A maker of small, low-priced passenger cars needs a front windscreen wiper linkage assembly: a complete module, with its electric drive, that swings both wiper arms. It is bolted under the cowl as one unit. The driver chooses slow, fast or intermittent wiping, and at switch-off the blades must return to rest and stay there in the wind. Blades freeze to the glass or jam in snow, and this must not burn out the drive. The module must not hum through the body or disturb the radio. Cost matters a great deal, but the module gets no service in the car's life.

The cowl is wet, salty and full of leaves. The left spindle stands 42 mm nearer the engine than the right one. The left bolt sits 21 mm lower than the right, and the left arm's seat 38 mm lower. Beside the left bolt, the body has a pocket for a plain steadying peg.

The maker is a car-parts supplier with pressing, moulding, machining and assembly halls. It has contract suppliers for castings, forgings, extrusions, sintered parts, rubber, springs, heat treatment, coatings, electronics and standard hardware.

| Item | Target or limit |
|---|---|
| Volume | 100,000 a year |
| Mass without arms | 2.6 kg at most |
| Room, over everything | 630 × 170 × 160 mm high |
| Spindles | parallel, 471.5 mm apart |
| Arm seats | knurled 1:3 cone, 11.6 mm at its large end, M8 nut |
| Body bolts | two M6, 535 mm apart |
| Sweep of each arm | 75 to 95° |
| Wipes a minute | slow 40 to 50, fast 60 to 75 |
| Torque at the drive's output, blades frozen | 20 N m or more |
| End play of a spindle | 0.3 mm at most |
| Supply | 12 V; four 2.8 × 0.8 mm tabs: slow, fast, park, earth |
| Temperature | −30 to +80 °C |
| Life | 1 million wipes |

# The design

**What ice and the cowl ask**

Normal wiping is light work. The hard case is a blade frozen fast while the motor is switched on. The drive must give 20 N m then, and everything behind it must bear what the motor gives when its grease is at its best. That comes to 25 N m (worked out below). With one blade blocked and its rod 26.1° off the crank's line, the rod carries 25 / (0.040 × sin 26.1°), about 1,420 N. I use this as the linkage's load case. Nearer to that line the force would rise further, held only by the linkage's give, so stalls from the parked position have to be tested.

**One motor and two rods**

A motor at each spindle would need electronics to keep the blades apart, but the harness brings only slow, fast, park and earth. One motor therefore drives both spindles. It could drive the left lever, with a second rod going on to the right one, but the right blade would then collect the play of four ball joints. With two rods from one crank, each blade has two. The crank turns all the way round, so geometry reverses the blades and no stop is needed.

**A bent tube as the frame**

A pressed steel tray 2 mm thick and 100 mm wide, over 472 mm, weighs 0.74 kg. A 22 × 1.5 mm galvanised tube, 421 mm along its axis, weighs 0.32 kg. The tray would bring the module to 2.7 kg, over the limit. One bend takes up the left pivot's offset and drop.

The motor hangs beside the middle of the tube. Four M5 screws and a 4 mm plate, which bears on a pressed flat, pull the tube into saddles of the gear housing. The flat stops the motor rolling, and a tapered peg in a 6 mm hole takes the rods' push. A 0.3 mm gap under the bosses makes the screws clamp the tube and not the casting.

**Sweep, and rods that pass the nut**

A 40 mm crank and 60 mm levers give 2 × asin(40/60) = 84°. A 33 and 50 mm pair sweeps nearly the same, but raises the rod force by a fifth.

The crank steps down 13 mm, so the upper rod passes about 3 mm under the shaft's end. Without the step it would strike the nut. Both rods ride on one double ball stud. The left lever's stud points up and the right one's down, which keeps the rods' slopes to about 1° and 3°. Both sides use the same lever and stud.

The rods are 14 × 1 mm tubes with flattened ends. Beside the 15.5 mm eye, 11.0 mm² of steel remains: 129 MPa at 1,420 N. Acetal sockets are moulded into the eyes and snap over the balls, and chloroprene boots keep the grease in.

**Worm gear and motor**

A single-start worm and a 50-tooth wheel give 50:1 in one stage. The motor stalls at 20 A on 13.5 V, so it has 0.68 ohm. Its 0.82 N m over 19 useful amperes is 0.043 N m/A. At 5 A it turns at (13.5 − 3.4) / 0.043 = 235 rad/s, or 2,240 rpm, which makes 45 wipes a minute. A 60-tooth wheel would make 37, too slow. A third brush, 70° from the slow one, gives 1.5 times the speed without load. Under the same load, at 7.5 A, (13.5 − 5.1) / 0.029 = 290 rad/s makes 55.

At a worm friction of 0.08 the mesh passes half the power: 0.82 × 50 × 0.496 = 20 N m. At 0.05 it passes 25 N m. A stronger motor would help in the cold but overload the acetal teeth, so it needs another wheel too.

The worm's thrust reaches 25 N m / 25.1 mm, about 1,000 N. A 608 ball bearing takes it both ways, and a bush at the worm's nose keeps the mesh closed. The can is 3 mm thick because it also carries the magnets' flux.

**Staying parked**

The worm's lead angle is 4.9°, so it locks itself only at a friction of 0.08 or more. Parking can't rest on that. The blades are set to stop with crank and rods within 2° of one line, where a rod's push acts on a lever arm of only 40 × sin 2° = 1.4 mm.

A brass track on the wheel and two sprung fingers earth the park tab at that point. The car's relay then stops and brakes the motor, and restarts it for intermittent wiping. The contact lasts for about 30° of turn, so how near to the line the crank stops has to be tested.

**Pivots**

Each 12 mm spindle runs in two sintered bronze bushes, with an O-ring above them. It is held between its lever and a retaining ring. The moulded column's length varies, so its lower washer is picked from thicknesses 0.1 mm apart, 1.3 mm as a rule. A wave washer fills the 0.4 mm gap that is left and presses with about 40 N.

The pivot housings are glass-filled polyamide, half the density of aluminium. Each stub sits 0.06 mm tight in the tube, and three dents of the tube's wall fill pockets in it. EPDM grommets isolate the body at its two bolts, and steel sleeves limit how far the bolts squeeze them. The left housing's steadying peg is bare plastic; the size of the body's pocket has to be asked of the buyer.

**Wet outside, current inside**

The cover carries the connector, the park fingers and a foam gasket squeezed from 2.5 to 1.7 mm. A vent membrane lets the case breathe. As the cover closes, its dowel finds the brush holder before the pins' long tails enter sprung forks, so no lead joins cover and motor. A resetting 7 A breaker guards against a jam; whether it holds through long fast wiping has to be tested. At 7.5 A it may stop the blades in heavy rain, so one is needed that holds this at 80 °C and still opens in a stall. Chokes and a capacitor cut radio noise.

**Processes at 100,000 a year**

- **Gear housing:** die-cast A380, with draft and cored bosses. Bearing seats and spigot are machined.
- **Cover, brush holder, pivot housings:** injection moulded, with even walls and slides for the connector and bores.
- **Levers, crank, clamp plate:** stamped, the plate from S355 and the others from S550MC, and zinc plated.
- **Spindles, studs, shafts:** cold headed. Steps fall away from the head, and the studs' necks are turned.
- **Can:** deep drawn, with generous radii.
- **Wheel:** moulded on its shaft, then hobbed.
- **Contacts:** stamped from strip.

**Bought parts**

Bearing, magnets, wound core, commutator, brushes, suppressors, breaker, membrane, O-rings, washers, retaining rings, screws and nut are standard or made to order by their trades.

**Order of assembly**

1. Press the bushes into the gear housing, insert the armature and drive in the bearing lock.
2. Turn the can until the housing's keys drop between its magnets, press it home and roll its rim.
3. Slide in the loaded brush holder, then fit wheel and shaft and retain them.
4. Snap on the loaded cover.
5. Fit and crimp the pivot housings, and press the tube's flat.
6. Clamp the motor on the tube, set the crank to its park angle and tighten the nut.
7. Snap the left rod on the crank's inner ball. Measure both columns and their spindles, and pick the lower washers. Insert the riveted levers and spindles from below, the left one's ball snapping up into its rod, and retain them.
8. Snap on the right rod, and test sweep and parking.

**Check against the brief**

- **Volume:** processes chosen for it; cost has still to be worked out.
- **Mass:** met as modelled, 2.3 kg. Whether the heavier motor, wheel, bearing, housing, shaft, frame and linkage named below keep within the 0.3 kg left has to be checked.
- **Room:** met, 571 × 148 × 143 mm over the levers' full swing.
- **Spindles, arm seats, bolts, tabs:** met as drawn: parallel, 471.5 mm apart; 11.6 to 8.6 mm over 9 mm, with M8; 535 mm apart; four of 2.8 × 0.8 mm. The left spindle lies 42 mm nearer the engine, its bolt 21 mm and its seat 38 mm lower.
- **Sweep:** met, 84° on both sides.
- **Speeds:** slow 45 by calculation, to be tested; fast missed at 55. The stronger motor below, of 0.55 ohm, makes 48 and 62. Both lie close to their limits and have to be tested with the new wheel.
- **Frozen-blade torque:** missed. It is 20 N m at a friction of 0.08 and 18 N m at 0.10, before the bushes take up to a tenth. The motor must stall at 20 / (50 × 0.44 × 0.9) = 1.0 N m, or higher if the wheel's bronze rim, named below, has more friction than 0.10. Bearing, output shaft and the whole linkage then have to be sized for at least 31 N m and for a stall from park.
- **End play:** not shown. There is none up to about 40 N. A harder pull flattens the wave washer and finds 0.4 − 0.2 = 0.2 mm, or 0.25 with the steps of the picked washers. The tolerances of washers, ring and groove can use up the 0.05 mm left, so each spindle must be measured along with its column. A lower washer of only 1 mm would leave a gap of 0.7 mm and a play of 0.5. The polyamide column swells in wet heat and shrinks in the cold, so free turning at 80 °C and the play at −30 °C have to be tested.
- **Temperature:** missed in hot stalls, else to be tested. The wheel's teeth reach an estimated 61 MPa at 25 N m, against about 65 for acetal at room temperature. They have no margin for repeated stalls at 80 °C. The wheel needs a bronze rim, whose noise and friction have to be tested.
- **Life, hum, radio noise, salt water and leaves:** to be tested.

Other weak spots:

- The stall thrust exceeds the 608's axial limit of 685 N, though only at standstill. A larger bearing has no room beside the wheel, so the gear housing must grow for it.
- On the outer ball, 1,420 N bends the crank's stud to 1,420 × 23.5 / 98 = 340 MPa. Beside its hub, the crank itself reaches about 380 MPa. S355 would just yield there, so the crank is of S550MC, bent to an inside radius of 9 mm. Both need a stall test.
- The same force bends the output shaft at its ring groove to 1,420 × 45 / 76 = 840 MPa, which leaves little margin even in hardened steel.
- Up to 1,230 N of it acts square to a 60 mm lever. These 74 N m shear the spindle's 10 mm foot at 16 × 74,000 / (π × 10³) = 377 MPa. That takes steel that yields above √3 × 377 = 653 MPa, so the foot's hardening has to be specified, and also needs a stall test. With the ball's offset, one edge of the lever reaches about 420 MPa. A frozen blade would bend a lever of S355 slightly, so the levers too are of S550MC. At 31 N m the edge would reach 420 × 31 / 25 = 520 MPa, only 5% below this steel's yield. This is too close for an estimate, so the levers must become thicker.
- At the right pivot, 1,420 N acts 48 mm below the tube. These 68 N m bend the 19 mm polyamide stub, which its pockets weaken, to 68,000 / 577 = 118 MPa, more than moist PA6-GF30 bears. The stub must be reinforced, and the frame sized with the linkage.
- The can works just under saturation, so its wall has to be worked out anew for the stronger motor.
- The clamp screws stand only 1.1 diameters from the bosses' edges, and nothing but the screws locates the plate. The bosses have to be tested at full tightening torque.
- The moulds of cover and brush holder have steep shut-offs, and wheel and holder keep some sharp inside corners. Both must be eased before tools are cut.
- The bare aluminium housing will bloom white in salt, so it needs a coating.

The model that follows has neither the stronger motor, with the wheel, bearing, housing, output shaft, frame and linkage sized for it, nor the other breaker. These hold up its release.

design.py (build123d, millimetres) builds the pieces and their assembly, and ends with product, the parts list, where each made piece names the folder of its shop programs. Its other words: bodies: what moves as one, the first standing still; joins: how the copies of a body hold; joints: a tree, each at 0 in the pose drawn; loops: pins that close a linkage; couples: gears, screws, belts and cables; springs: their two ends; cables: drawn only; order: each copy with the way it comes from, and how far; show: about six seconds of the product at work; stands: false if it is held, hung or bolted down; mounted: what a wall, door or bench holds; bends: pressed aside as the other moves; part_of: the larger machine; yearly: how many are made in a year; spec: the ratings, loads, sizes and flows of such a product. Part 1 of 3:

FILE: design.py
"""Front wiper module: a worm-geared 12 V motor on a tube frame drives two spindles through a crank and two rods."""
from math import acos, asin, atan, atan2, cos, degrees, dist, hypot, pi, radians, sin, sqrt, tan

from build123d import *


# Places are measured from where the output axis crosses the level of the worm, which lies LIFT above the floor.
LIFT = 91.5
CUT = Mode.SUBTRACT

# Frame tube
TUBE_D, TUBE_WALL, TUBE_Y, TUBE_Z = 22, 1.5, -19.5, -22
BEND_X, BEND_ANGLE, BEND_R = -81, 16, 88
BEND_DROP = 8  # the left end also falls away from the motor
LEFT_REACH, RIGHT_X = 154, 242  # from the bend to the left spindle; place of the right spindle
DENTS, DENT_LENGTH, DENT_HEIGHT, DENT_DEPTH = (12, 27), 8.5, 7, 3.5
DENT_WALL = 1  # the wall thins as it is drawn in
CRIMP = 0.06  # by which the bore grips the stub, and each dent the walls of its pocket
SEAT_LENGTH, SEAT_FLAT = 74, 1.5  # pressed flat for the clamp plate, so that the motor cannot roll
DOWEL_D = 6  # a tapered peg of the gear housing wedges in this hole and takes the rods' push

# Pivot housings, measured from the tube's axis
COLUMN_D, COLUMN_TOP, COLUMN_FOOT = 23, 31, -32
COLLAR_X, STUB_LENGTH, RIB, RIB_WIDTH = 28, 36, 3, 21
RIBS = ((6, 16), (-2, -12), (-7, -28))  # height at the collar and at the column
POCKET_LENGTH, POCKET_HEIGHT = 12, 9.5
EYE_REACH = {"left": 28.5, "right": 36}
EYE_ANGLE, EYE_D, EYE_WALL, EYE_TOP, EYE_HEIGHT = 18, 33, 2.5, 25, 13
EYE_WEB, EYE_HOLE = 3, 16
PEG_X, PEG_ROOT, PEG_END, PEG_WIDTH, PEG_HEIGHT = -18, 6, 19, 11, 9
PEG_BORE = 9.5  # its depth
GROMMET_D, GROMMET_LIP = 25, 4
FLANGE_D, FLANGE_FACE_D, FLANGE_T, SLEEVE_D, SLEEVE_BORE = 25, 19, 1.5, 10, 7  # takes the car's M6 bolt
SLEEVE_LENGTH = 9.5  # shorter than the grommet, whose lips the bolt squeezes by a fifth

# Spindles
SPINDLE_D, CONE_D, CONE_LENGTH, CONE_TIP, SERRATIONS = 12, 11.6, 9, 8.6, 24  # the wiper arm's 1:3 cone passes the bushes; its knurl is rolled in narrow bands
THREAD_D, THREAD_PITCH, THREAD_LENGTH = 8, 1.25, 12  # ISO metric M8, for the arm's nut
CONE_ABOVE = {"left": 5, "right": 22}
FOOT_D, FOOT_HEAD_D, RIVET_HEIGHT = 10, 13, 1.5  # its hardened knurl cuts into the lever, and it is riveted
PIVOT_BUSH = (12, 16, 12, 0.08)  # bore, outside, length, interference; captive between shoulder and washer
PIVOT_SEAL, SEAL_ROOM = 2.5, 3.2  # O-ring cord and its groove
SHIM_T, RING_WIRE = 1, 1
PIVOT_SHIM = 1.3  # the lower one is picked to suit its column, in steps of 0.1
WAVE_WASHER, WAVE_GAP = (12.2, 18, 0.2, 1), 0.4  # bore, outside, strip, free height; in its gap it presses with 40 N
RUNNING, TIGHT = 0.04, 0.04  # play and interference on a diameter

# Linkage
LEVER_R, LEVER_WIDTH, LEVER_T = 60, 20, 4
CRANK_R, CRANK_ANGLE, PARK_ANGLE = 40, 72, 5
CRANK_Z, CRANK_WIDTH, CRANK_T = -41.5, 25, 6
CRANK_STEP, CRANK_SLOPE, CRANK_KNEE = 13, 55, 15
ROD_D, ROD_WALL, ROD_FLAT, ROD_EYE, DRAIN_D, DRAIN_AT = 14, 1, 14, 15.5, 3.5, 17.5
ROD_LENGTH = {"left": 228, "right": 235}
BALL_D, INNER_BALL_D, BALL_HEIGHT, BALL_PITCH = 12, 13, 10.5, 13
SHANK_D, CRANK_SHANK_D, STUD_COLLAR_D, STUD_COLLAR = 8, 10, 13.5, 2  # the necks are as thick as the shanks
STUD_HEAD_OVER = 3.5
SOCKET_D, SOCKET_RIM, DOME_D = 18.5, 2.5, 14.6
SKIRT_D, SKIRT_END, SOCKET_PLAY, SOCKET_LIP, LIP_SLITS, BOOT_SQUEEZE = 16, 5, 0.05, 0.22, 4, 0.6

# Motor mount
SCREW_X = 22.5
SCREW_D, SCREW_PITCH, SCREW_HOLE_D = 5, 0.8, 5.5  # ISO metric M5, in clearance holes to ISO 273
BOSS_SPAN = 31
SCREW_SPAN = 33  # each screw stands in the middle of what the tube's saddle leaves of its boss
PLATE_T, EAR_R, WAIST, CLAMP_GAP = 4, 13, 22, 0.3
BOSS_R, BOSS_TOP, BOSS_WALL, NECK_WIDTH, BOSS_FLOOR = 7.2, 6, 1.8, 10.5, -10
LONG_SCREW, SHORT_SCREW, THREAD_FROM, THREAD_TO = 30, 20, -24, -14  # each screw stretches over two diameters before its thread grips

# Gear housing
CASE_R, CASE_END, CASE_HALF, CASE_WALL, CASE_RIM, CASE_FLOOR = 30, 54, 26, 2.7, 14, -8
OUTPUT_BOSS_R, OUTPUT_FOOT, THRUST_Z, END_FLOAT = 10, -37.5, -7, 0.3
OUTPUT_D, OUTPUT_TIP, OUTPUT_HEAD_D = 10, -60, 16  # hardened and tempered; the wheel is moulded round its knurled head
OUTPUT_CONE_D, OUTPUT_CONE, OUTPUT_CONE_TIP = 9.6, 5.5, 8.3  # knurled, small enough to pass the bushes; the nut draws it into the crank
OUTPUT_BUSH, OUTPUT_SEAL, OUTPUT_SEAL_ROOM, OUTPUT_WIRE = (10, 13, 10, 0.06), 1.8, 2.8, 0.8
BEARING_X, BEARING_D, BEARING_WIDTH, THROAT_D = 24, 22, 7, 24  # bearing 608 on k5 and in K7
LOCK_T, LOCK_HALF, LOCK_BORE, LUG_TOP, LUG_T = 1.5, 14, 18, 6, 2.7  # a fork, driven in between bearing and two lugs, takes the worm's push
LOCK_SLOT, LOCK_SLOT_R = 2, 10.5
BEAD = 0.6  # rolled up from the shaft against the bearing's inner ring
NOSE_X, NOSE_BUSH_X, NOSE_BUSH, NOSE_PLAY = -22, -21, (7.5, 11, 6, 0.06), 0.1  # it keeps the worm in mesh, in line with the bearing
GATE_PAD = (10, 34)
BARB, BARB_WIDTH = 2.45, 4
SPARE_AT, SPARE_D, SPARE_FOOT = (35.5, 1), 10.5, -16

# Worm gear, in synthetic grease with PTFE, all of it
MODULE, TEETH, WORM_PITCH_D, WORM_LENGTH, WORM_Y = 1, 50, 11.8, 22, 31
WORM_RELIEF, SHOULDER_D = 5, 11
PRESSURE_ANGLE, BACKLASH, TOOTH_GAIN = 20, 0.2, 0.3  # the plastic teeth are thickened at the cost of the steel thread
WHEEL_FACE, WHEEL_WEB, WHEEL_RIM_R, HUB_D, WHEEL_RIBS = 12, 3, 21.5, 22, 6
TRACK_T, TRACK_R, SECTOR_R, SECTOR_ANGLE, TRACK_PEG_R = 0.5, 16, 22.5, 24, 7
STAKE_D, STAKE_HEAD_D, STAKE_HEAD = 2.4, 3.8, 0.8
TRACK_HOLE_D = 2.65  # the recess in the wheel places the track, and the pegs only hold it down

# Motor, measured along the armature
CAN_D, CAN_MOUTH_D = 60, 61.5
CAN_T, CAN_BOSS_BORE, CAN_ROLL = 3, 17, 1  # the wall returns the magnets' flux; its rim is rolled in over a bead of sealant
CAN_RIM, CAN_SEAT, CAN_CORNER, CAN_CONE, CAN_END = 61.5, 65.5, 106.5, 113.5, 127.5
COLLAR_R, COLLAR_FROM = 29, 57  # a ring of the housing between cover and can
SHAFT_D, ROTOR_D, JOURNAL_X, SHAFT_END = 8, 7.5, 110, 123  # knurled under commutator and core
REAR_BUSH_X, REAR_BUSH = 116.5, (ROTOR_D, CAN_BOSS_BORE, 6, 0.08)
MAGNET_X, MAGNET_LENGTH, MAGNET_T, MAGNET_ARC, MAGNET_CHAMFER = 69, 35, 4.5, 120, 0.8
KEY_REACH, KEY_NOSE, KEY_PLAY = 13, 6, 0.5  # two keys of the housing time the magnets to the brushes before the can meets its spigot
LEAD_IN = 25  # degrees a side, on the noses of these keys and of the cover's dowel
CORE_X, CORE_LENGTH, CORE_D, CORE_SLOTS = 71.5, 30, 44, 12
COMMUTATOR_X, COMMUTATOR_LENGTH, COMMUTATOR_D = 35.5, 16, 16
BRUSH_ANGLES, BRUSH_SIZE = (180, 110, 0), (8.5, 4.5, 6)  # slow, fast (1.5 times the speed), common
SPRING_D, SPRING_WIRE, SPRING_COILS, SPRING_FITTED, SPRING_FREE = 3.9, 0.3, 8, 4.8, 14  # 1.7 N on a new brush, 0.8 N after 5 of wear
HOLDER_T, HOLDER_WALL, HOLDER_HALF, LIP_FROM, PIGTAIL_SLOT = 2.5, 1.5, 22.6, 10.5, 2.2
PIGTAIL_R, PIGTAIL_NOTCH = 15.5, 1.4

# On the brush holder, measured across and up from the armature, all of it
FORK_T, FORK_WIDTH, FORK_MOUTH, FORK_GRIP = 0.6, 4, 3.4, 0.2  # each tine is sprung this far by a connector pin's tail
FORK_TINE, FORK_NECK = 1, 0.5  # a tine tapers from its root to its nib, so that it bends all along
FORK_FOOT, FORK_PEG_Y, FORK_ROOT, FORK_TOP, FORK_PEG_D, FORK_RIBS = 8.6, 10.1, 11.6, 22.7, 1.6, (9.3, 13)
GUIDE_AT, GUIDE_FOOT, GUIDE_WIDTH, GUIDE_T, GUIDE_NOSE = 5, 12.5, 4, 1.5, 3  # a flat dowel of the cover between two cheeks; its draft gives the play
CHOKES_AT, CHOKE_D, CHOKE_LENGTH, CHOKE_BACK = ((-17, 10.5), (-17, 18.3)), 6.5, 14, 0.8  # slow, fast
BREAKER_AT, BREAKER_SIZE = (13.5, 10.5), (4, 6, 13)
CAPACITOR_AT, CAPACITOR_SIZE, CAPACITOR_LEADS = (13.5, 16.6), (4, 3.2, 7), (-1.3, 0, 1.3)
POCKET_WALL, POCKET_TOP, GLUE_GAP, LEAD_D, LEAD_LENGTH = 1.25, 7, 0.05, 0.8, 1

# Cover, measured from its underside
COVER_WALL, COVER_LIP, COVER_SKIRT, RELIEF = 2, 1.5, 3, 0.8
GASKET_T, GASKET_GAP = 2.5, 1.7  # self-adhesive, stuck in the cover and squeezed by a third
HUMP_X, HUMP_TOP, HUMP_R, BOX_TOP = 28.5, 14, 9, 10
ROOMS = ((-30.5, -3, 30, 55.5, 8), (-9, 11.5, 17.5, 55.5, BOX_TOP), (-17, 0, 17.5, 36, BOX_TOP), (5, 20, 30.5, 55.5, 8), (14, 34, 30.5, 55.5, 7.2))  # x, x, y, y, top
PADS = ((10, 17.5, 17.5, 24.5, 4.5), (21, 30, 17, 31, 4.5), (18, 27, 4.5, 8.5, 4.5))
FINS = ((-31, -8, 48.3, BOX_TOP), (-31, -8, 42.5, BOX_TOP), (-31, -18, 35, 9), (11, 27, 30.5, 9.5), (19, 30, 46, 9), (19, 30, 52, 9))  # x, x, y, top
PIPS = ((27, 31, 4, 15), (20.5, 40, 3.5, 9.5), (36.5, 10, 3, 13.5), (47.5, 10, 3, 13.5), (36.5, 52, 3, 13.5), (47.5, 52, 3, 13.5))  # x, y, diameter, top
VENT_AT, VENT_D, VENT_BORE, VENT_TOP = (7, 18), 7, 3.6, 13
MEMBRANE_D, MEMBRANE_T = 6, 0.3  # under the vent: it passes air and no water
CENTRE_R, BAND_R, CHORD_Y, DISC_AT, DISC_D = 10, 27, -16, (-21.5, 5), 6
SPOKE_ANGLES = (0, 90, 180, 243, 297)
LOOP_WIDTH, LOOP_WINDOW, LOOP_T, LOOP_BAR, LOOP_GAP = 9, 5, 2, 3.5, 1.5
CLIP_YS, CLIP_ANGLE, CLIP_XS = (9, 17), 17, (1, 46)
PLUG_Y, SHROUD_WIDTH, SHROUD_HEIGHT, SHROUD_LENGTH, SHROUD_WALL, LATCH_X = 42, 25, 10, 17, 1.5, -40.5
PLUG_LENGTH, WIRE_LENGTH = 34, 15
PLUG_KEY_Y, PLUG_KEY = 47, 1.4  # a rib off centre stops a plug that is upside down
PIN_PITCH, BLADE_WIDTH, BLADE_T, BLADE_LENGTH, TAIL_WIDTH, TAIL_LENGTH = 5, 2.8, 0.8, 11, 2, 69  # 2.8 x 0.8 tabs to ISO 8092
PIN_LUG = (3.35, 4.35)  # lugs staked out of the tail behind the cover's wall
TAIL_PEG_X, TAIL_PEG_D, TAIL_HEAD_D = 12, 2.9, 4.6  # pegs staked over the tails, whose long free ends follow the forks sideways
FINGER_T, FINGER_WIDTH, FINGER_ROOT, FINGER_SLOPE, FINGER_BEND_R, FINGER_TIP = 0.3, 4, 11, 33, 1, 2
FINGER_X, FINGER_YS, FINGER_PEGS, FINGER_PAD = -25, (13, 19.5), (2.5, 7), 1.5
FINGER_FREE = 7  # degrees that it is bent further than it sits

MOTOR_TORQUE, STALL_CURRENT = 0.82, 20  # N m and A: the armature is wound to stall at these on 13.5 V, which the wheel's teeth bear
WORM_FRICTION = (0.05, 0.08)  # least and usual, of the polished worm on greased acetal

# Sizes that follow
BEND, LEFT_WAY = Vector(BEND_X, TUBE_Y, TUBE_Z), Vector(-1, 0).rotate(Axis.Y, -BEND_DROP).rotate(Axis.Z, BEND_ANGLE)
PIVOT = {"left": BEND + LEFT_WAY * LEFT_REACH, "right": Vector(RIGHT_X, TUBE_Y, TUBE_Z)}
TUBE_ENDS = (Vector(RIGHT_X - COLLAR_X - BEND_X, 0), LEFT_WAY * (LEFT_REACH - COLLAR_X))  # from the bend
EYE_AT = {side: Vector(-reach, 0).rotate(Axis.Z, -EYE_ANGLE) for side, reach in EYE_REACH.items()}
EYE_FOOT = EYE_TOP - EYE_HEIGHT
LEVER_Z = COLUMN_FOOT - PIVOT_SHIM - WAVE_GAP
RING_HEIGHT = COLUMN_TOP + PIVOT_SHIM - LEVER_Z
THREAD_BLANK_D = THREAD_D - 0.65 * THREAD_PITCH
ROD_WIDTH = pi * (ROD_D - ROD_WALL) / 2 + ROD_WALL
PLATE_Z = TUBE_Z - TUBE_D / 2 + SEAT_FLAT
NEAR_BOSSES = [(side * SCREW_X, TUBE_Y - BOSS_SPAN / 2) for side in (-1, 1)]
NEAR_SCREWS = [(side * SCREW_X, TUBE_Y - SCREW_SPAN / 2) for side in (-1, 1)]
FAR_SCREWS = [(side * SCREW_X, TUBE_Y + SCREW_SPAN / 2) for side in (-1, 1)]
HELIX = degrees(asin(MODULE / WORM_PITCH_D))
LEAD = pi * MODULE / cos(radians(HELIX))
WHEEL_R, WORM_D, WORM_ROOT_D = TEETH * LEAD / 2 / pi, WORM_PITCH_D + 2 * MODULE, WORM_PITCH_D - 2.5 * MODULE
WORM_GAP = LEAD / 2 + TOOTH_GAIN + BACKLASH - 2.5 * MODULE * tan(radians(PRESSURE_ANGLE))
WORM_EFFICIENCY = [tan(radians(HELIX)) / tan(radians(HELIX) + atan(friction / cos(radians(PRESSURE_ANGLE)))) for friction in WORM_FRICTION]
STALL_MOST, STALL_TORQUE = (round(MOTOR_TORQUE * TEETH * efficiency) for efficiency in WORM_EFFICIENCY)  # N m at the crank
LOCK_X = BEARING_X + BEARING_WIDTH
SLOT_X, HOLDER_X = LOCK_X + LOCK_T - TIGHT / 2 - LOCK_SLOT, LOCK_X + LOCK_T + LUG_T + 0.1
SPIGOT_R, SPIGOT_X = CAN_MOUTH_D / 2 - CAN_T, CAN_SEAT + 1.2
HOLDER_DEPTH = HOLDER_T + BRUSH_SIZE[2] + 0.3 + HOLDER_WALL
CHANNEL_END = COMMUTATOR_D / 2 + BRUSH_SIZE[0] + SPRING_FITTED
COVER_Z, SHROUD_X = CASE_RIM + GASKET_GAP, -CASE_R - COVER_LIP
PIN_YS = [PLUG_Y + (k - 1.5) * PIN_PITCH for k in range(4)]  # slow, fast, park, earth
FORK_XS = [PIN_YS[k] - WORM_Y for k in (0, 1, 3)]
PIN_Z = (SHROUD_HEIGHT - BLADE_T) / 2
FINGER_DROP = COVER_Z - FINGER_PAD - WHEEL_FACE / 2
CLIPS = [Pos(-CASE_R, y) * Rot(Z=180) for y in CLIP_YS] + [Rot(Z=angle) * Pos(CASE_R, 0) for angle in (180 + CLIP_ANGLE, -CLIP_ANGLE)]
CLIPS += [Pos(CLIP_XS[1], WORM_Y - CASE_HALF) * Rot(Z=-90)] + [Pos(x, WORM_Y + CASE_HALF) * Rot(Z=90) for x in CLIP_XS]
ARMATURE = Plane.YZ.shift_origin((0, WORM_Y, 0))


def polygon(points, radius=0):
    with BuildSketch() as sketch:
        Polygon(*points, align=None)
        if radius:
            fillet(sketch.vertices(), radius)
    return sketch.sketch


def oblong(x0, x1, y0, y1, radius=0):
    return polygon([(x0, y0), (x1, y0), (x1, y1), (x0, y1)], radius)


def circle(diameter, at=(0, 0)):
    with BuildSketch() as sketch, Locations(at):
        Circle(diameter / 2)
    return sketch.sketch


def hexagon(across_flats):
    with BuildSketch() as sketch:
        RegularPolygon(across_flats / 2, 6, major_radius=False)
    return sketch.sketch


def rounded(corners):
    with BuildSketch() as sketch:
        Polygon(*[corner[:2] for corner in corners], align=None)
        for x, y, radius in corners:
            if radius:
                fillet(sketch.vertices().sort_by_distance((x, y))[0], radius)
    return sketch.sketch


def strip(corners, thickness, side):
    """A section of even thickness on one side of a line with rounded corners."""
    with BuildSketch() as sketch:
        with BuildLine():
            FilletPolyline(*[corner[:2] for corner in corners], radius=[corner[2] for corner in corners[1:-1]])
            offset(amount=thickness, side=side)
        make_face()
    return sketch.sketch


def blunted(sketch, radius):
    """Rounds off the sharp tips of a pocket."""
    return offset(offset(sketch, -radius, mode=Mode.PRIVATE), radius, mode=Mode.PRIVATE)


def raised(sketch, start, end, taper=0, mode=Mode.ADD, on=Plane.XY, edge=0):
    """Extrudes a sketch from one height over a plane to another. It narrows by its taper, and its far edge may be rounded."""
    with BuildPart() as prism:
        extrude(sketch, abs(end - start), dir=(0, 0, 1))
        if taper:
            draft(prism.faces().filter_by(Plane.XY, reverse=True), Plane.XY, taper)
        if edge:
            fillet(prism.edges().group_by(Axis.Z)[-1], edge)
    body = on * (Pos(Z=start) * (prism.part if end > start else prism.part.mirror(Plane.XY)))
    add(body, mode=mode)


def turned(profile, mode=Mode.ADD, on=Plane.XY):
    """Revolves a sketch, or a list of (radius, height), about the normal of a plane."""
    with BuildPart() as body:
        revolve(Plane.XZ * (polygon(profile) if isinstance(profile, list) else profile))
    add(on * body.part, mode=mode)


def lead_in(width, length, depth, tip):
    """Bevels both edges of a tongue that ends at the origin of a plane, and points along its x."""
    for side in (1, -1):
        corner = [(-length, side * width / 2), (0, side * width / 2), (0, side * (width / 2 - length * tan(radians(LEAD_IN))))]
        raised(polygon(corner), -depth / 2, depth / 2, mode=CUT, on=tip)


def make_ring(bore, outside, height):
    with BuildPart() as ring:
        raised(circle(outside) - circle(bore), 0, height)
    return ring.part


def rivet(shank, head_d, height, formed, start, way=-1):
    """The end of a shank: upset to a head, or still straight with the same volume."""
    head = circle(head_d)
    if formed:
        raised(head, start, start + way * height)
    else:
        raised(shank, start, start + way * height * head.area / shank.area)


# ---------------------------------------------------------------- frame
def pocket_outline(grow=0):
    return oblong(-POCKET_LENGTH / 2 - grow, POCKET_LENGTH / 2 + grow, -POCKET_HEIGHT / 2 - grow, POCKET_HEIGHT / 2 + grow, 1 + grow)

def dent(punch, inside, depth, wall, flank, on):
    """Presses the tube's wall in, square to a plane through its axis; inside is the outline of the bulge in the bore."""
    floor = TUBE_D / 2 - depth
    with BuildPart() as bulge:
        raised(inside, TUBE_D / 2 - 1, floor - wall, 1, on=on, edge=0.8)
        raised(circle(TUBE_D - TUBE_WALL), -SEAT_LENGTH, SEAT_LENGTH, mode=Mode.INTERSECT, on=Plane(on.origin, z_dir=on.x_dir))
    add(bulge.part)
    raised(punch, floor, TUBE_D / 2 + 1, -flank, CUT, on)


def make_frame_tube(pressed=True):
    right, left = TUBE_ENDS
    with BuildPart() as tube:
        with BuildLine():
            FilletPolyline(right, (0, 0), left, radius=BEND_R)
        with BuildSketch(Plane.YZ.offset(right.X)):
            Circle(TUBE_D / 2)
            Circle(TUBE_D / 2 - TUBE_WALL, mode=CUT)
        sweep()
        raised(circle(DOWEL_D, (-BEND_X, 0)), 0, TUBE_D, mode=CUT)
        if pressed:
            half, r = SEAT_LENGTH / 2, TUBE_D / 2
            dent(oblong(-half, half, -r, r), oblong(-half - 3, half + 3, -r, r), SEAT_FLAT, TUBE_WALL, 60, Plane((-BEND_X, 0), right, (0, 0, -1)))
            # each dent fills its pocket in the stub, from wall to wall
            punch = oblong(-DENT_LENGTH / 2, DENT_LENGTH / 2, -DENT_HEIGHT / 2, DENT_HEIGHT / 2, 2)
            for end in (right, left):
                for along, side in (*[(along, 1) for along in DENTS], (DENTS[0], -1)):
                    dent(punch, pocket_outline(CRIMP / 2), DENT_DEPTH, DENT_WALL, 25, Plane(end - end.normalized() * along, end, end.cross(Vector(0, 0, side * end.X))))
    return tube.part

def eye_outline(reach, inset=0):
    """The flank that wraps column and mounting eye."""
    small, large = COLUMN_D / 2 - 0.3 - inset, EYE_D / 2 - inset
    lean = acos((small - large) / reach)
    with BuildSketch() as sketch:
        with BuildLine():
            x, y = cos(lean), sin(lean)
            ThreePointArc((small * x, small * y), (-small, 0), (small * x, -small * y))
            Line((small * x, -small * y), (reach + large * x, -large * y))
            ThreePointArc((reach + large * x, -large * y), (reach + large, 0), (reach + large * x, large * y))
            Line((reach + large * x, large * y), (small * x, small * y))
        make_face()
    return Rot(Z=180 - EYE_ANGLE) * sketch.sketch


def make_pivot_housing(side):
    inner, seat, length = COLLAR_X - RIB, *PIVOT_BUSH[1:3]
    eye, slope = EYE_AT[side], Rot(Z=BEND_DROP if side == "left" else 0)
    along_tube, rise = Plane(Plane.XZ.location * slope * Rot(Y=90)), inner * sin(radians(slope.orientation.Z))
    with BuildPart() as housing:
        raised(circle(COLUMN_D), COLUMN_FOOT, COLUMN_TOP)
        fillet(housing.edges().group_by(Axis.Z)[-1], 1.5)
        # stub for the tube, with a pocket for each dent
        stub, tip = (TUBE_D + CRIMP) / 2 - TUBE_WALL, COLLAR_X + STUB_LENGTH
        turned([(0, inner - 0.5), (TUBE_D / 2, inner), (TUBE_D / 2, COLLAR_X), (stub, COLLAR_X), (stub, tip - 1.5), (stub - 1.5, tip - 0.3), (0, tip)], on=along_tube)
        for way in (1, -1):
            for along in DENTS:
                raised(slope * Pos(COLLAR_X + along, 0) * pocket_outline(), way * stub, way * RIB / 2, 1, CUT, Plane.XZ)
            raised(slope * oblong(COLLAR_X, COLLAR_X + 3.5, -POCKET_HEIGHT / 2, POCKET_HEIGHT / 2, 1), way * stub, way * RIB / 2, 1, CUT, Plane.XZ)
            # ribs that fan out from the collar to the column
            for near, far in RIBS:
                half = RIB / 2 * dist((0, far), (inner, near + rise)) / inner
                ends = [(slope * Pos(inner + 1, near + edge)).position for edge in (-half, half)]
                rib = polygon([(2, far - half), *ends, (2, far + half)])
                raised(rib, 0, way * RIB_WIDTH / 2, 1, on=Plane.XZ)
        ends = [(slope * Pos(inner + 1, height)).position for height in (RIBS[-1][0], stub)]
        raised(polygon([(8, RIBS[-1][1] + 5), *ends, (8, EYE_TOP - 1)]), -RIB / 2, RIB / 2, on=Plane.XZ)
        # mounting eye, cored out from below
        raised(eye_outline(EYE_REACH[side]), EYE_FOOT, EYE_TOP)
        if side == "left":  # hollow locating peg
            peg = Pos(PEG_X, EYE_FOOT + EYE_HEIGHT / 2 - 1) * oblong(-PEG_WIDTH / 2, PEG_WIDTH / 2, -PEG_HEIGHT / 2, PEG_HEIGHT / 2, 3.5)
            raised(peg, PEG_ROOT, PEG_END, 1, on=Plane.XZ, edge=1.5)
            raised(offset(peg, -2.4, mode=Mode.PRIVATE), PEG_END, PEG_END - PEG_BORE, 1, CUT, Plane.XZ)
        with BuildSketch(mode=Mode.PRIVATE) as corners:
            add(eye_outline(EYE_REACH[side], 2))
            add([circle(COLUMN_D), circle(EYE_D - 1, eye), Rot(Z=-EYE_ANGLE) * oblong(-EYE_REACH[side], 0, -RIB / 2, RIB / 2)], mode=CUT)
        for corner in corners.faces().sort_by(SortBy.AREA)[-2:]:
            raised(blunted(corner, 0.7), EYE_FOOT, EYE_TOP - RIB, 1, CUT)
        raised(circle(EYE_D - 2 * EYE_WALL, eye), EYE_TOP, EYE_FOOT + EYE_WEB, 1.5, CUT, edge=1)
        raised(circle(EYE_HOLE, eye), EYE_FOOT, EYE_TOP, mode=CUT)
        # bore, with a seat for a bush at each end and a lead-in for the seal
        low, high = COLUMN_FOOT + length, COLUMN_TOP - SEAL_ROOM - length
        turned([(0, COLUMN_FOOT), (seat / 2, COLUMN_FOOT), (seat / 2, low), (seat / 2 - 0.5, low), (seat / 2 - 0.8, 0),
                (seat / 2 - 0.5, high), (seat / 2, high), (seat / 2, COLUMN_TOP - 1), (seat / 2 + 0.5, COLUMN_TOP), (0, COLUMN_TOP)], CUT)
    return housing.part if side == "left" else housing.part.mirror(Plane.YZ)


def make_grommet():
    outer, waist, bore, top = GROMMET_D / 2, EYE_HOLE / 2, SLEEVE_D / 2 - 0.1, 2 * GROMMET_LIP + EYE_WEB
    with BuildPart() as grommet:
        turned([(bore, 0), (outer - 2, 0), (outer, 2), (outer, GROMMET_LIP), (waist, GROMMET_LIP), (waist, top - GROMMET_LIP),
                (outer, top - GROMMET_LIP), (outer, top - 0.8), (outer - 0.8, top), (bore, top)])
    return grommet.part


def sleeve_flange():
    """From under the flange, over its stepped face, to the mouth of the bore."""
    rim, face, tube, bore = FLANGE_D / 2, FLANGE_FACE_D / 2, SLEEVE_D / 2, SLEEVE_BORE / 2
    return [(tube + 0.3, 0), (rim, 0), (rim, FLANGE_T - 0.7), (rim - 0.3, FLANGE_T - 0.4), (face + 0.4, FLANGE_T - 0.4), (face, FLANGE_T),
            (bore + 0.8, FLANGE_T), (bore, FLANGE_T - 0.8)]


def make_sleeve():
    tube, foot = SLEEVE_D / 2, -SLEEVE_LENGTH
    with BuildPart() as sleeve:
        turned([(SLEEVE_BORE / 2, foot), (tube - 0.4, foot), (tube, foot + 0.7), (tube, -0.3), *sleeve_flange()])
    return sleeve.part


def plate_corners():
    """The clamp plate's outline about the tube's axis, as (x, y, corner radius)."""
    out, inner, tall = SCREW_X + EAR_R, SCREW_X - EAR_R, BOSS_SPAN / 2 + EAR_R
    near, far = -BOSS_SPAN / 2 + 3, WAIST - BOSS_SPAN / 2 + 2
    half = [(inner, near, 3), (inner, -tall, EAR_R - 0.1), (out, -tall, EAR_R - 0.1), (out, tall, EAR_R - 0.1), (inner + 3, tall, 10), (inner + 3, far, 6)]
    return half + [(-x, y, r) for x, y, r in reversed(half)]


def make_clamp_plate():
    with BuildPart() as plate:
        extrude(rounded(plate_corners()), PLATE_T)
        with GridLocations(2 * SCREW_X, SCREW_SPAN, 2, 2):
            Hole(SCREW_HOLE_D / 2)
    return plate.part


# ---------------------------------------------------------------- pivots and linkage
def cone_height(side):
    return COLUMN_TOP + CONE_ABOVE[side] - LEVER_Z


def threaded_end(neck, tip):
    """A rolled thread that stops a pitch short of its shoulder."""
    r, blank, way = THREAD_D / 2, THREAD_BLANK_D / 2, 1 if tip > neck else -1
    return [(blank, neck), (blank, neck + way * THREAD_PITCH), (r, neck + way * (THREAD_PITCH + 0.4)), (r, tip - way * 0.8), (r - 0.8, tip), (0, tip)]


def make_spindle(side, riveted=True):
    r, cone, groove = (SPINDLE_D - RUNNING) / 2, cone_height(side), (SPINDLE_D - RING_WIRE) / 2
    neck = cone + CONE_LENGTH
    tip = neck + THREAD_LENGTH
    with BuildPart() as spindle:
        # the wave washer pulls the groove's upper wall down on the ring
        turned([(0, 0), (r, 0), (r, RING_HEIGHT - 0.1), (groove, RING_HEIGHT - 0.1), (groove, RING_HEIGHT + RING_WIRE), (r, RING_HEIGHT + RING_WIRE),
                (r, cone - 1), (CONE_D / 2, cone), (CONE_TIP / 2, neck), *threaded_end(neck, tip)])
        flank = Plane((CONE_D / 2, 0, cone), (0, 1, 0), ((CONE_TIP - CONE_D) / 2, 0, CONE_LENGTH))
        with BuildPart(mode=Mode.PRIVATE) as serration:
            raised(polygon([(0, 0.25), (-0.45, -0.2), (0.45, -0.2)]), 0.5, CONE_LENGTH + 0.5, on=flank)
        with PolarLocations(0, SERRATIONS):
            add(serration.part, mode=CUT)
        raised(circle(FOOT_D + TIGHT), 0, -LEVER_T)
        rivet(circle(FOOT_D + TIGHT), FOOT_HEAD_D, RIVET_HEIGHT, riveted, -LEVER_T)
    return spindle.part


def make_bush(bore, outside, length, interference):
    """Oil-soaked. It is pressed in on a sizing mandrel, which keeps the bore at size."""
    inner, outer = bore / 2, (outside + interference) / 2
    end = [(inner, 0.25), (inner + 0.15, 0.25), (inner + 0.45, 0), (outer - 0.45, 0), (outer - 0.15, 0.25), (outer, 0.25)]
    with BuildPart() as bush:
        turned(end + [(r, length - z) for r, z in reversed(end)])
    return bush.part


def make_lever():
    with BuildPart() as lever:
        with BuildSketch():
            with Locations((LEVER_R / 2, 0)):
                SlotCenterToCenter(LEVER_R, LEVER_WIDTH)
            Circle(FOOT_D / 2, mode=CUT)
            add(circle(SHANK_D, (LEVER_R, 0)), mode=CUT)
        extrude(amount=LEVER_T)
    return lever.part


def make_crank():
    """Its hub lies on z = 0; the arm steps down, so that the rods pass under the nut."""
    end, knee = CRANK_WIDTH / 2, CRANK_KNEE + CRANK_STEP / tan(radians(CRANK_SLOPE))
    with BuildPart() as crank:
        with BuildSketch(Plane.XZ):
            with BuildLine():
                middle = CRANK_T / 2
                FilletPolyline((-end - 1, middle), (CRANK_KNEE, middle), (knee, middle - CRANK_STEP), (CRANK_R + end + 1, middle - CRANK_STEP), radius=2 * CRANK_T)
                offset(amount=middle)
            make_face()
        extrude(amount=CRANK_WIDTH, both=True)
        raised(oblong(-end, CRANK_R + end, -end, end, end - 0.1), -CRANK_STEP, CRANK_T, mode=Mode.INTERSECT)
        turned([(0, 0), (OUTPUT_CONE_TIP / 2, 0), (OUTPUT_CONE_TIP / 2, CRANK_T - OUTPUT_CONE), (OUTPUT_CONE_D / 2, CRANK_T), (0, CRANK_T)], CUT)
        raised(circle(CRANK_SHANK_D, (CRANK_R, 0)), -CRANK_STEP, 0, mode=CUT)
    return crank.part


def stud_balls(double):
    """Height, diameter and neck of each ball, from the collar outward."""
    return [(BALL_HEIGHT, INNER_BALL_D, CRANK_SHANK_D), (BALL_HEIGHT + BALL_PITCH, BALL_D, SHANK_D)] if double else [(BALL_HEIGHT, BALL_D, SHANK_D)]


def stud_profile(double):
    with BuildSketch() as profile:
        add(oblong(0, STUD_COLLAR_D / 2, 0, STUD_COLLAR))
        start = 0
        for height, ball, neck in stud_balls(double):
            add([oblong(0, neck / 2, start, height), circle(ball, (0, height))])
            start = height
        add(oblong(0, STUD_COLLAR_D, 0, start + BALL_D / 2 - 1), mode=Mode.INTERSECT)
        fillet([v for v in profile.vertices() if round(2 * v.X, 3) in (SHANK_D, CRANK_SHANK_D)], 1)
    return profile.sketch


def make_ball_stud(double=False, riveted=True):
    shank, grip = (CRANK_SHANK_D, CRANK_T) if double else (SHANK_D, LEVER_T)
    with BuildPart() as stud:
        turned(stud_profile(double))
        raised(circle(shank), 0, -grip)
        rivet(circle(shank), shank + STUD_HEAD_OVER, RIVET_HEIGHT, riveted, -grip)
    return stud.part


def make_rod(side):
    length, run_out = ROD_LENGTH[side], ROD_FLAT + 1.2 * ROD_D  # the flattening die sets the run-out
    with BuildPart() as rod:
        raised(oblong(-ROD_WIDTH / 2, ROD_WIDTH / 2, -ROD_WALL, ROD_WALL, ROD_WALL - 0.01), -ROD_WIDTH / 2, ROD_FLAT, on=Plane.YZ)
        for wall, mode in ((0, Mode.ADD), (ROD_WALL - 0.02, CUT)):
            with BuildSketch(Plane.YZ.offset(ROD_FLAT)):
                SlotOverall(ROD_WIDTH - 2 * wall, 2 * (ROD_WALL - wall))
            with BuildSketch(Plane.YZ.offset(run_out)):
                SlotOverall(ROD_D - 2 * wall + 0.02, ROD_D - 2 * wall)
            loft(mode=mode)
        raised(circle(ROD_D) - circle(ROD_D - 2 * ROD_WALL), run_out, length / 2, on=Plane.YZ)
        raised(oblong(-ROD_WIDTH, 0, -ROD_WIDTH, ROD_WIDTH) - circle(ROD_WIDTH + 0.02), -ROD_D, ROD_D, mode=CUT)
        Hole(ROD_EYE / 2)
        with Locations((DRAIN_AT, 0)):
            Hole(DRAIN_D / 2)
        mirror(about=Plane.YZ.offset(length / 2))
    return rod.part


def make_socket(closed=True):
    """Centred on its ball, mouth down. The slit lip spreads over the ball and closes behind it."""
    r = (BALL_D if closed else INNER_BALL_D) / 2 + SOCKET_PLAY
    lip, rim, eye, skirt = r - SOCKET_LIP, SOCKET_D / 2, ROD_EYE / 2, SKIRT_D / 2
    depth = sqrt(r ** 2 - lip ** 2)
    with BuildSketch() as section:
        Polygon((lip, -depth), (skirt - 1, -SKIRT_END), (skirt, -SKIRT_END), (skirt, -SOCKET_RIM), (rim, -SOCKET_RIM), (rim, -ROD_WALL), (eye, -ROD_WALL),
                (eye, ROD_WALL), (rim, ROD_WALL), (rim, SOCKET_RIM - 0.5), (rim - 0.5, SOCKET_RIM), (lip, SOCKET_RIM), align=None)
        if closed:
            add(circle(DOME_D) & oblong(0, rim, 0, rim))
        Circle(r, mode=CUT)
    with BuildPart() as socket:
        turned(section.sketch)
        with PolarLocations(0, LIP_SLITS, 45):
            raised(oblong(lip - 0.5, skirt - 0.9, -0.6, 0.6), -SKIRT_END, -ROD_WALL, 1, CUT)
    return socket.part


def make_boot():
    """Below the socket it is a tenth longer than its room, so that its lip stays down as the rod tilts."""
    seat, wall, low = SKIRT_D / 2 - 0.45, 2.8, -BALL_HEIGHT - BOOT_SQUEEZE
    with BuildPart() as boot:
        turned([(seat, -SOCKET_RIM), (seat + wall, -SOCKET_RIM), (seat + wall, -SKIRT_END - 1), (seat + 1.2, low),
                (seat - 0.2, low), (seat, -SKIRT_END - 1)])
    return boot.part


# ---------------------------------------------------------------- gearbox
def case_outline(grow=0, end=None):
    r, half, end = CASE_R + grow, CASE_HALF + grow, end or CASE_END + grow
    with BuildSketch() as sketch:
        Circle(r)
        add(rounded([(-r, 0, 0), (0, 0, 0), (0, WORM_Y - half, 0), (end, WORM_Y - half, 2), (end, WORM_Y + half, 2), (-r, WORM_Y + half, 5 + grow)]))
        fillet(sketch.vertices().sort_by_distance((r, WORM_Y - half))[0], 2.5 - grow)
    return sketch.sketch


def can_line(rolled=True):
    """The can's inner face, from its rim to its axis, as (radius, place along the armature, corner radius)."""
    mouth, body, boss, end = SPIGOT_R, CAN_D / 2 - CAN_T, CAN_BOSS_BORE / 2, CAN_END - CAN_T
    rim = [(mouth - CAN_ROLL, CAN_RIM, 0), (mouth, CAN_RIM + CAN_ROLL, CAN_T / 2)] if rolled else [(mouth, CAN_RIM - 1.5, 0)]
    return rim + [(mouth, CAN_SEAT, 2), (body, CAN_SEAT + 1.5, CAN_T + 1), (body, CAN_CORNER, 2), (boss, CAN_CONE, CAN_T + 2.5), (boss, end, 2), (0, end, 0)]


def keyhole(inset):
    with BuildSketch() as sketch:
        Circle(BOSS_R - inset)
        add(oblong(inset - NECK_WIDTH / 2, NECK_WIDTH / 2 - inset, 0, 24))
    return sketch.sketch


def armature_bore(stock):
    """The seats of nose bush and bearing, and the throat behind them."""
    nose, seat, throat = NOSE_BUSH[1] / 2, BEARING_D / 2 - stock, THROAT_D / 2
    return [(0, NOSE_X), (nose - 2 * stock, NOSE_X), (nose - stock, NOSE_BUSH_X + NOSE_BUSH[2]), (nose + 2 * stock, BEARING_X - 3.5),
            (BEARING_D / 2 - 2.1, BEARING_X - 3.5), (BEARING_D / 2 - 2, BEARING_X + stock), (seat - stock / 2, BEARING_X + stock), (seat, LOCK_X),
            (throat - 0.5, LOCK_X), (throat, CASE_END + 4), (0, CASE_END + 4)]

def make_gear_housing(machined=True):
    base, foot, hub = CASE_FLOOR - CASE_WALL, PLATE_Z + CLAMP_GAP, THROAT_D / 2 + CASE_WALL
    with BuildPart() as housing:
        raised(case_outline(end=CASE_END + 1.2), 0, CASE_RIM, 1)
        raised(case_outline(end=CASE_END + 1.2), 0, base, 1.5, edge=1)
        # four screw bosses, tied by saddles that sit on the tube
        for x, y in NEAR_BOSSES:
            raised(Pos(x, y) * keyhole(0), 0, BOSS_TOP, 2)
            raised(Pos(x, y) * oblong(-NECK_WIDTH / 2, NECK_WIDTH / 2, 0, 24), 0, base - 0.5, 2)
            raised(circle(2 * BOSS_R, (x, y)), 0, foot, 1.2)
            raised(circle(2 * BOSS_R - 0.5, (x, y + BOSS_SPAN)), base, foot, 1.2)
            raised(oblong(x - 2.5, x + 2.5, y, y + BOSS_SPAN), base, TUBE_Z, 1.5)
            raised(blunted(Pos(x, y) * keyhole(BOSS_WALL) - circle(2 * CASE_R + 0.4), 1.5), BOSS_TOP, CASE_FLOOR, 2, CUT)
            raised(circle(2 * (BOSS_R - BOSS_WALL) - 1.4, (x, y)), CASE_FLOOR, BOSS_FLOOR, 3, CUT)
        web, span = NEAR_BOSSES[0][1], SCREW_X - BOSS_R + 1.3
        raised(oblong(-span, span, web - 1.7, web + 1.7), 0, foot + 2, 1)
        raised(oblong(-span, span, web, web + 10), 0, -CASE_WALL)
        raised(circle(SPARE_D, SPARE_AT), 0, SPARE_FOOT, 1.5)  # a boss that this mount leaves unused
        raised(oblong(CASE_R - 2, SPARE_AT[0], -2.5, WORM_Y - CASE_HALF + 1), 0, base + 1, 1.5)
        raised(circle(SPARE_D - 5, SPARE_AT), SPARE_FOOT, -CASE_WALL, 2, CUT)
        # boss of the output shaft, with its ribs
        raised(circle(2 * OUTPUT_BOSS_R), base, OUTPUT_FOOT, 1)
        raised(oblong(-SCREW_X, SCREW_X, web + BOSS_SPAN - 1.5, web + BOSS_SPAN + 1.5), base, foot + 4, 1)
        raised(oblong(-1.5, 1.5, 0, WORM_Y + CASE_HALF - 2), base, base - 7, 1.5)
        tube = TUBE_D / 2
        saddle = circle(TUBE_D, (TUBE_Y, TUBE_Z)) + Pos(TUBE_Y, TUBE_Z) * polygon([(-tube, 0), (-tube - 0.4, -20), (tube + 0.4, -20), (tube, 0)])
        raised(saddle, -2 * SCREW_X, 2 * SCREW_X, mode=CUT, on=Plane.YZ)
        raised(circle(DOWEL_D + CRIMP, (0, TUBE_Y)), base, TUBE_Z + tube - 4, 1.5, edge=0.8)
        # chamber, the post for the nose bush, and the wall that carries the bearing, with the lugs for its lock
        raised(case_outline(-CASE_WALL), CASE_RIM, CASE_FLOOR, 1.5, CUT, edge=0.8)
        raised(circle(HUB_D), CASE_FLOOR, THRUST_Z, 3)
        post, post_end = NOSE_BUSH[1] / 2 + CASE_WALL, NOSE_BUSH_X + NOSE_BUSH[2]
        with BuildPart(mode=Mode.PRIVATE) as steady:
            raised(rounded([(-post - 0.3, CASE_FLOOR, 0), (post + 0.3, CASE_FLOOR, 0), (post - 0.2, post, post - 1), (0.2 - post, post, post - 1)]), NOSE_BUSH_X, post_end, on=ARMATURE)
            raised(oblong(NOSE_BUSH_X, post_end, 0, 2 * WORM_Y), CASE_FLOOR, CASE_RIM, 1, Mode.INTERSECT)
        add(steady.part)
        raised(oblong(NOSE_BUSH_X + 1.5, post_end - 1.5, WORM_Y, WORM_Y + CASE_HALF - 1), CASE_FLOOR, 3, 1.5)
        raised(oblong(LOCK_X - 3.2, LOCK_X, WORM_Y - CASE_HALF + 1, WORM_Y + CASE_HALF - 1), CASE_FLOOR, CASE_RIM, 1)
        raised(oblong(LOCK_X - 1, HOLDER_X - 0.1, WORM_Y - LOCK_HALF - LUG_T, WORM_Y + LOCK_HALF + LUG_T), CASE_FLOOR, LUG_TOP, 1)
        with BuildPart(mode=Mode.PRIVATE) as seat:
            raised(rounded([(-13.8, CASE_FLOOR, 0), (13.8, CASE_FLOOR, 0), (13.2, 13.5, 12.5), (-13.2, 13.5, 12.5)]), BEARING_X - 4, LOCK_X - 1, on=ARMATURE)
            raised(oblong(BEARING_X - 2.7, CASE_END, 0, 2 * WORM_Y), CASE_FLOOR, CASE_RIM, 1.2, Mode.INTERSECT)
        add(seat.part)
        for y in (WORM_Y - HOLDER_HALF, WORM_Y + HOLDER_HALF):  # these keep the brush holder against the lugs
            raised(oblong(HOLDER_X + HOLDER_DEPTH + 0.1, HOLDER_X + HOLDER_DEPTH + 2.8, y - 2, y + 2), CASE_FLOOR, 8, 1)
        with BuildPart(mode=Mode.PRIVATE) as belly:
            raised(circle(2 * hub), BEARING_X - 8, CASE_END + 1, on=ARMATURE)
            raised(oblong(BEARING_X - 6, CASE_END + 2, 0, 2 * WORM_Y), CASE_FLOOR - 1, -2 * hub, 2, Mode.INTERSECT)
        add(belly.part)
        # end shield: the can sits on its machined spigot, and is rolled into the groove behind it
        groove, *land = can_line()[:3]
        flange, body, bore = COLLAR_R - 1, CAN_D / 2 - CAN_T, CAN_D / 2 - CAN_T - 3
        turned(rounded([(0, CASE_END - 0.5, 0), (flange, CASE_END + 0.3, 0), (flange, COLLAR_FROM - 1.7, 0), (flange - 1, COLLAR_FROM - 1.4, 0), (flange - 1, COLLAR_FROM - 0.4, 0),
                        (COLLAR_R, COLLAR_FROM, 0), (COLLAR_R, COLLAR_FROM + 1.5, 0), (groove[0], COLLAR_FROM + 2, 0), groove, *land,
                        (body + 0.15, SPIGOT_X, 0), (bore, SPIGOT_X, 0), (bore - 0.5, CASE_END + 3, 1.5), (0, CASE_END + 3, 0)]), on=ARMATURE)
        gap = bore * cos(radians(MAGNET_ARC / 2)) - KEY_PLAY
        for key in ((circle(2 * body - 0.4) - circle(2 * bore + 0.1)) & oblong(-CAN_D, CAN_D, -gap, gap)).faces():
            raised(key, SPIGOT_X, MAGNET_X + KEY_REACH, 2, on=ARMATURE)
        lead_in(2 * gap, KEY_NOSE, CAN_D, Plane((MAGNET_X + KEY_REACH, WORM_Y, 0), (1, 0, 0), (0, 1, 0)))
        for clip in CLIPS:
            barb = polygon([(-1, 0), (BARB, 0), (BARB - 0.05, 1), (-1, 8)])
            raised(barb, -BARB_WIDTH / 2, BARB_WIDTH / 2, on=Plane(clip * Plane.XZ.location))
        raised(oblong(*GATE_PAD, WORM_Y + CASE_HALF - 1, WORM_Y + COLLAR_R + 0.2), 0, -2.5)  # stub of the gate
        # bores
        turned(armature_bore(0 if machined else 0.3), CUT, ARMATURE)
        raised(circle(OUTPUT_BUSH[1] + 0.7), OUTPUT_FOOT, OUTPUT_FOOT + 2, 25, CUT)  # lead-in for the seal
        if machined:
            raised(circle(OUTPUT_BUSH[1]), OUTPUT_FOOT, THRUST_Z, mode=CUT)
            raised(oblong(-LOCK_HALF, LOCK_HALF, -LOCK_SLOT_R, LUG_TOP + LOCK_SLOT_R, LOCK_SLOT_R), SLOT_X, SLOT_X + LOCK_SLOT, mode=CUT, on=ARMATURE)
            for near, far in zip(NEAR_SCREWS, FAR_SCREWS):
                raised(circle(SCREW_D, near), foot, BOSS_FLOOR, mode=CUT)
                raised(circle(SCREW_D, far), foot, THREAD_TO, mode=CUT)
                raised(circle(SCREW_D - SCREW_PITCH, far), foot, THREAD_TO + 2.5, mode=CUT)
                for place in (near, far):
                    raised(circle(SCREW_HOLE_D, place), foot, THREAD_FROM, mode=CUT)
        else:
            turned([(SPIGOT_R - 0.5, CAN_RIM + CAN_ROLL + 0.1), (SPIGOT_R + 0.3, CAN_RIM + CAN_ROLL + 0.7), (SPIGOT_R + 0.3, CAN_SEAT - 0.8), (SPIGOT_R - 0.5, CAN_SEAT)], on=ARMATURE)
            for end in (OUTPUT_FOOT, THRUST_Z):
                raised(circle(OUTPUT_BUSH[1] - 0.6), end, TUBE_Z, 1.6, CUT)
            for place in NEAR_SCREWS + FAR_SCREWS:
                raised(circle(SCREW_HOLE_D - 0.8, place), foot, THREAD_TO - 2, 3, CUT)
    return housing.part


def lock_corners():
    """A fork that straddles the shaft, as (x, y, corner radius). Its legs taper, to find their slots."""
    inner, outer = LOCK_BORE / 2, LOCK_HALF - 0.1
    half = [(inner, inner, inner - 0.1), (inner, -LUG_TOP, 0.8), (outer - 2, -LUG_TOP, 0.8), (outer, 0, 3), (outer, CASE_RIM, 3)]
    return half + [(-x, y, r) for x, y, r in reversed(half)]


def make_bearing_lock():
    with BuildPart() as lock:
        extrude(rounded(lock_corners()), LOCK_T, dir=(0, 0, 1))
    return lock.part


def make_gasket():
    with BuildPart() as gasket:
        extrude(case_outline(-0.1, CASE_END - 0.3) - case_outline(-CASE_WALL), GASKET_T)
    return gasket.part


def shroud_section(grow=0, radius=3):
    return oblong(PLUG_Y - SHROUD_WIDTH / 2 - grow, PLUG_Y + SHROUD_WIDTH / 2 + grow, -grow, SHROUD_HEIGHT + grow, radius + grow)


def plug_key(grow=0):
    half = PLUG_KEY / 2 + grow
    return oblong(PLUG_KEY_Y - half, PLUG_KEY_Y + half, 1, SHROUD_WALL + PLUG_KEY + grow)


def pin_slot(y):
    return oblong(y - TAIL_WIDTH / 2, y + TAIL_WIDTH / 2, PIN_Z, PIN_Z + BLADE_T)


def loop_window(clip, mode):
    raised(oblong(0.1, 6, -LOOP_WINDOW / 2 - 0.2, LOOP_WINDOW / 2 + 0.2), COVER_WALL + RELIEF, -COVER_Z, 0.6, mode, Plane(clip))


def hump(inset, mode):
    half, top = CASE_HALF - inset, HUMP_TOP - min(inset, COVER_WALL)
    with BuildPart() as body:
        raised(oblong(HUMP_X + min(inset, COVER_WALL), CASE_END - 0.3 - inset, WORM_Y - half, WORM_Y + half), 0, top, 1.5)
        fillet(body.edges().filter_by(Axis.X).group_by(Axis.Z)[-1], HUMP_R - inset)
    add(body.part, mode=mode)
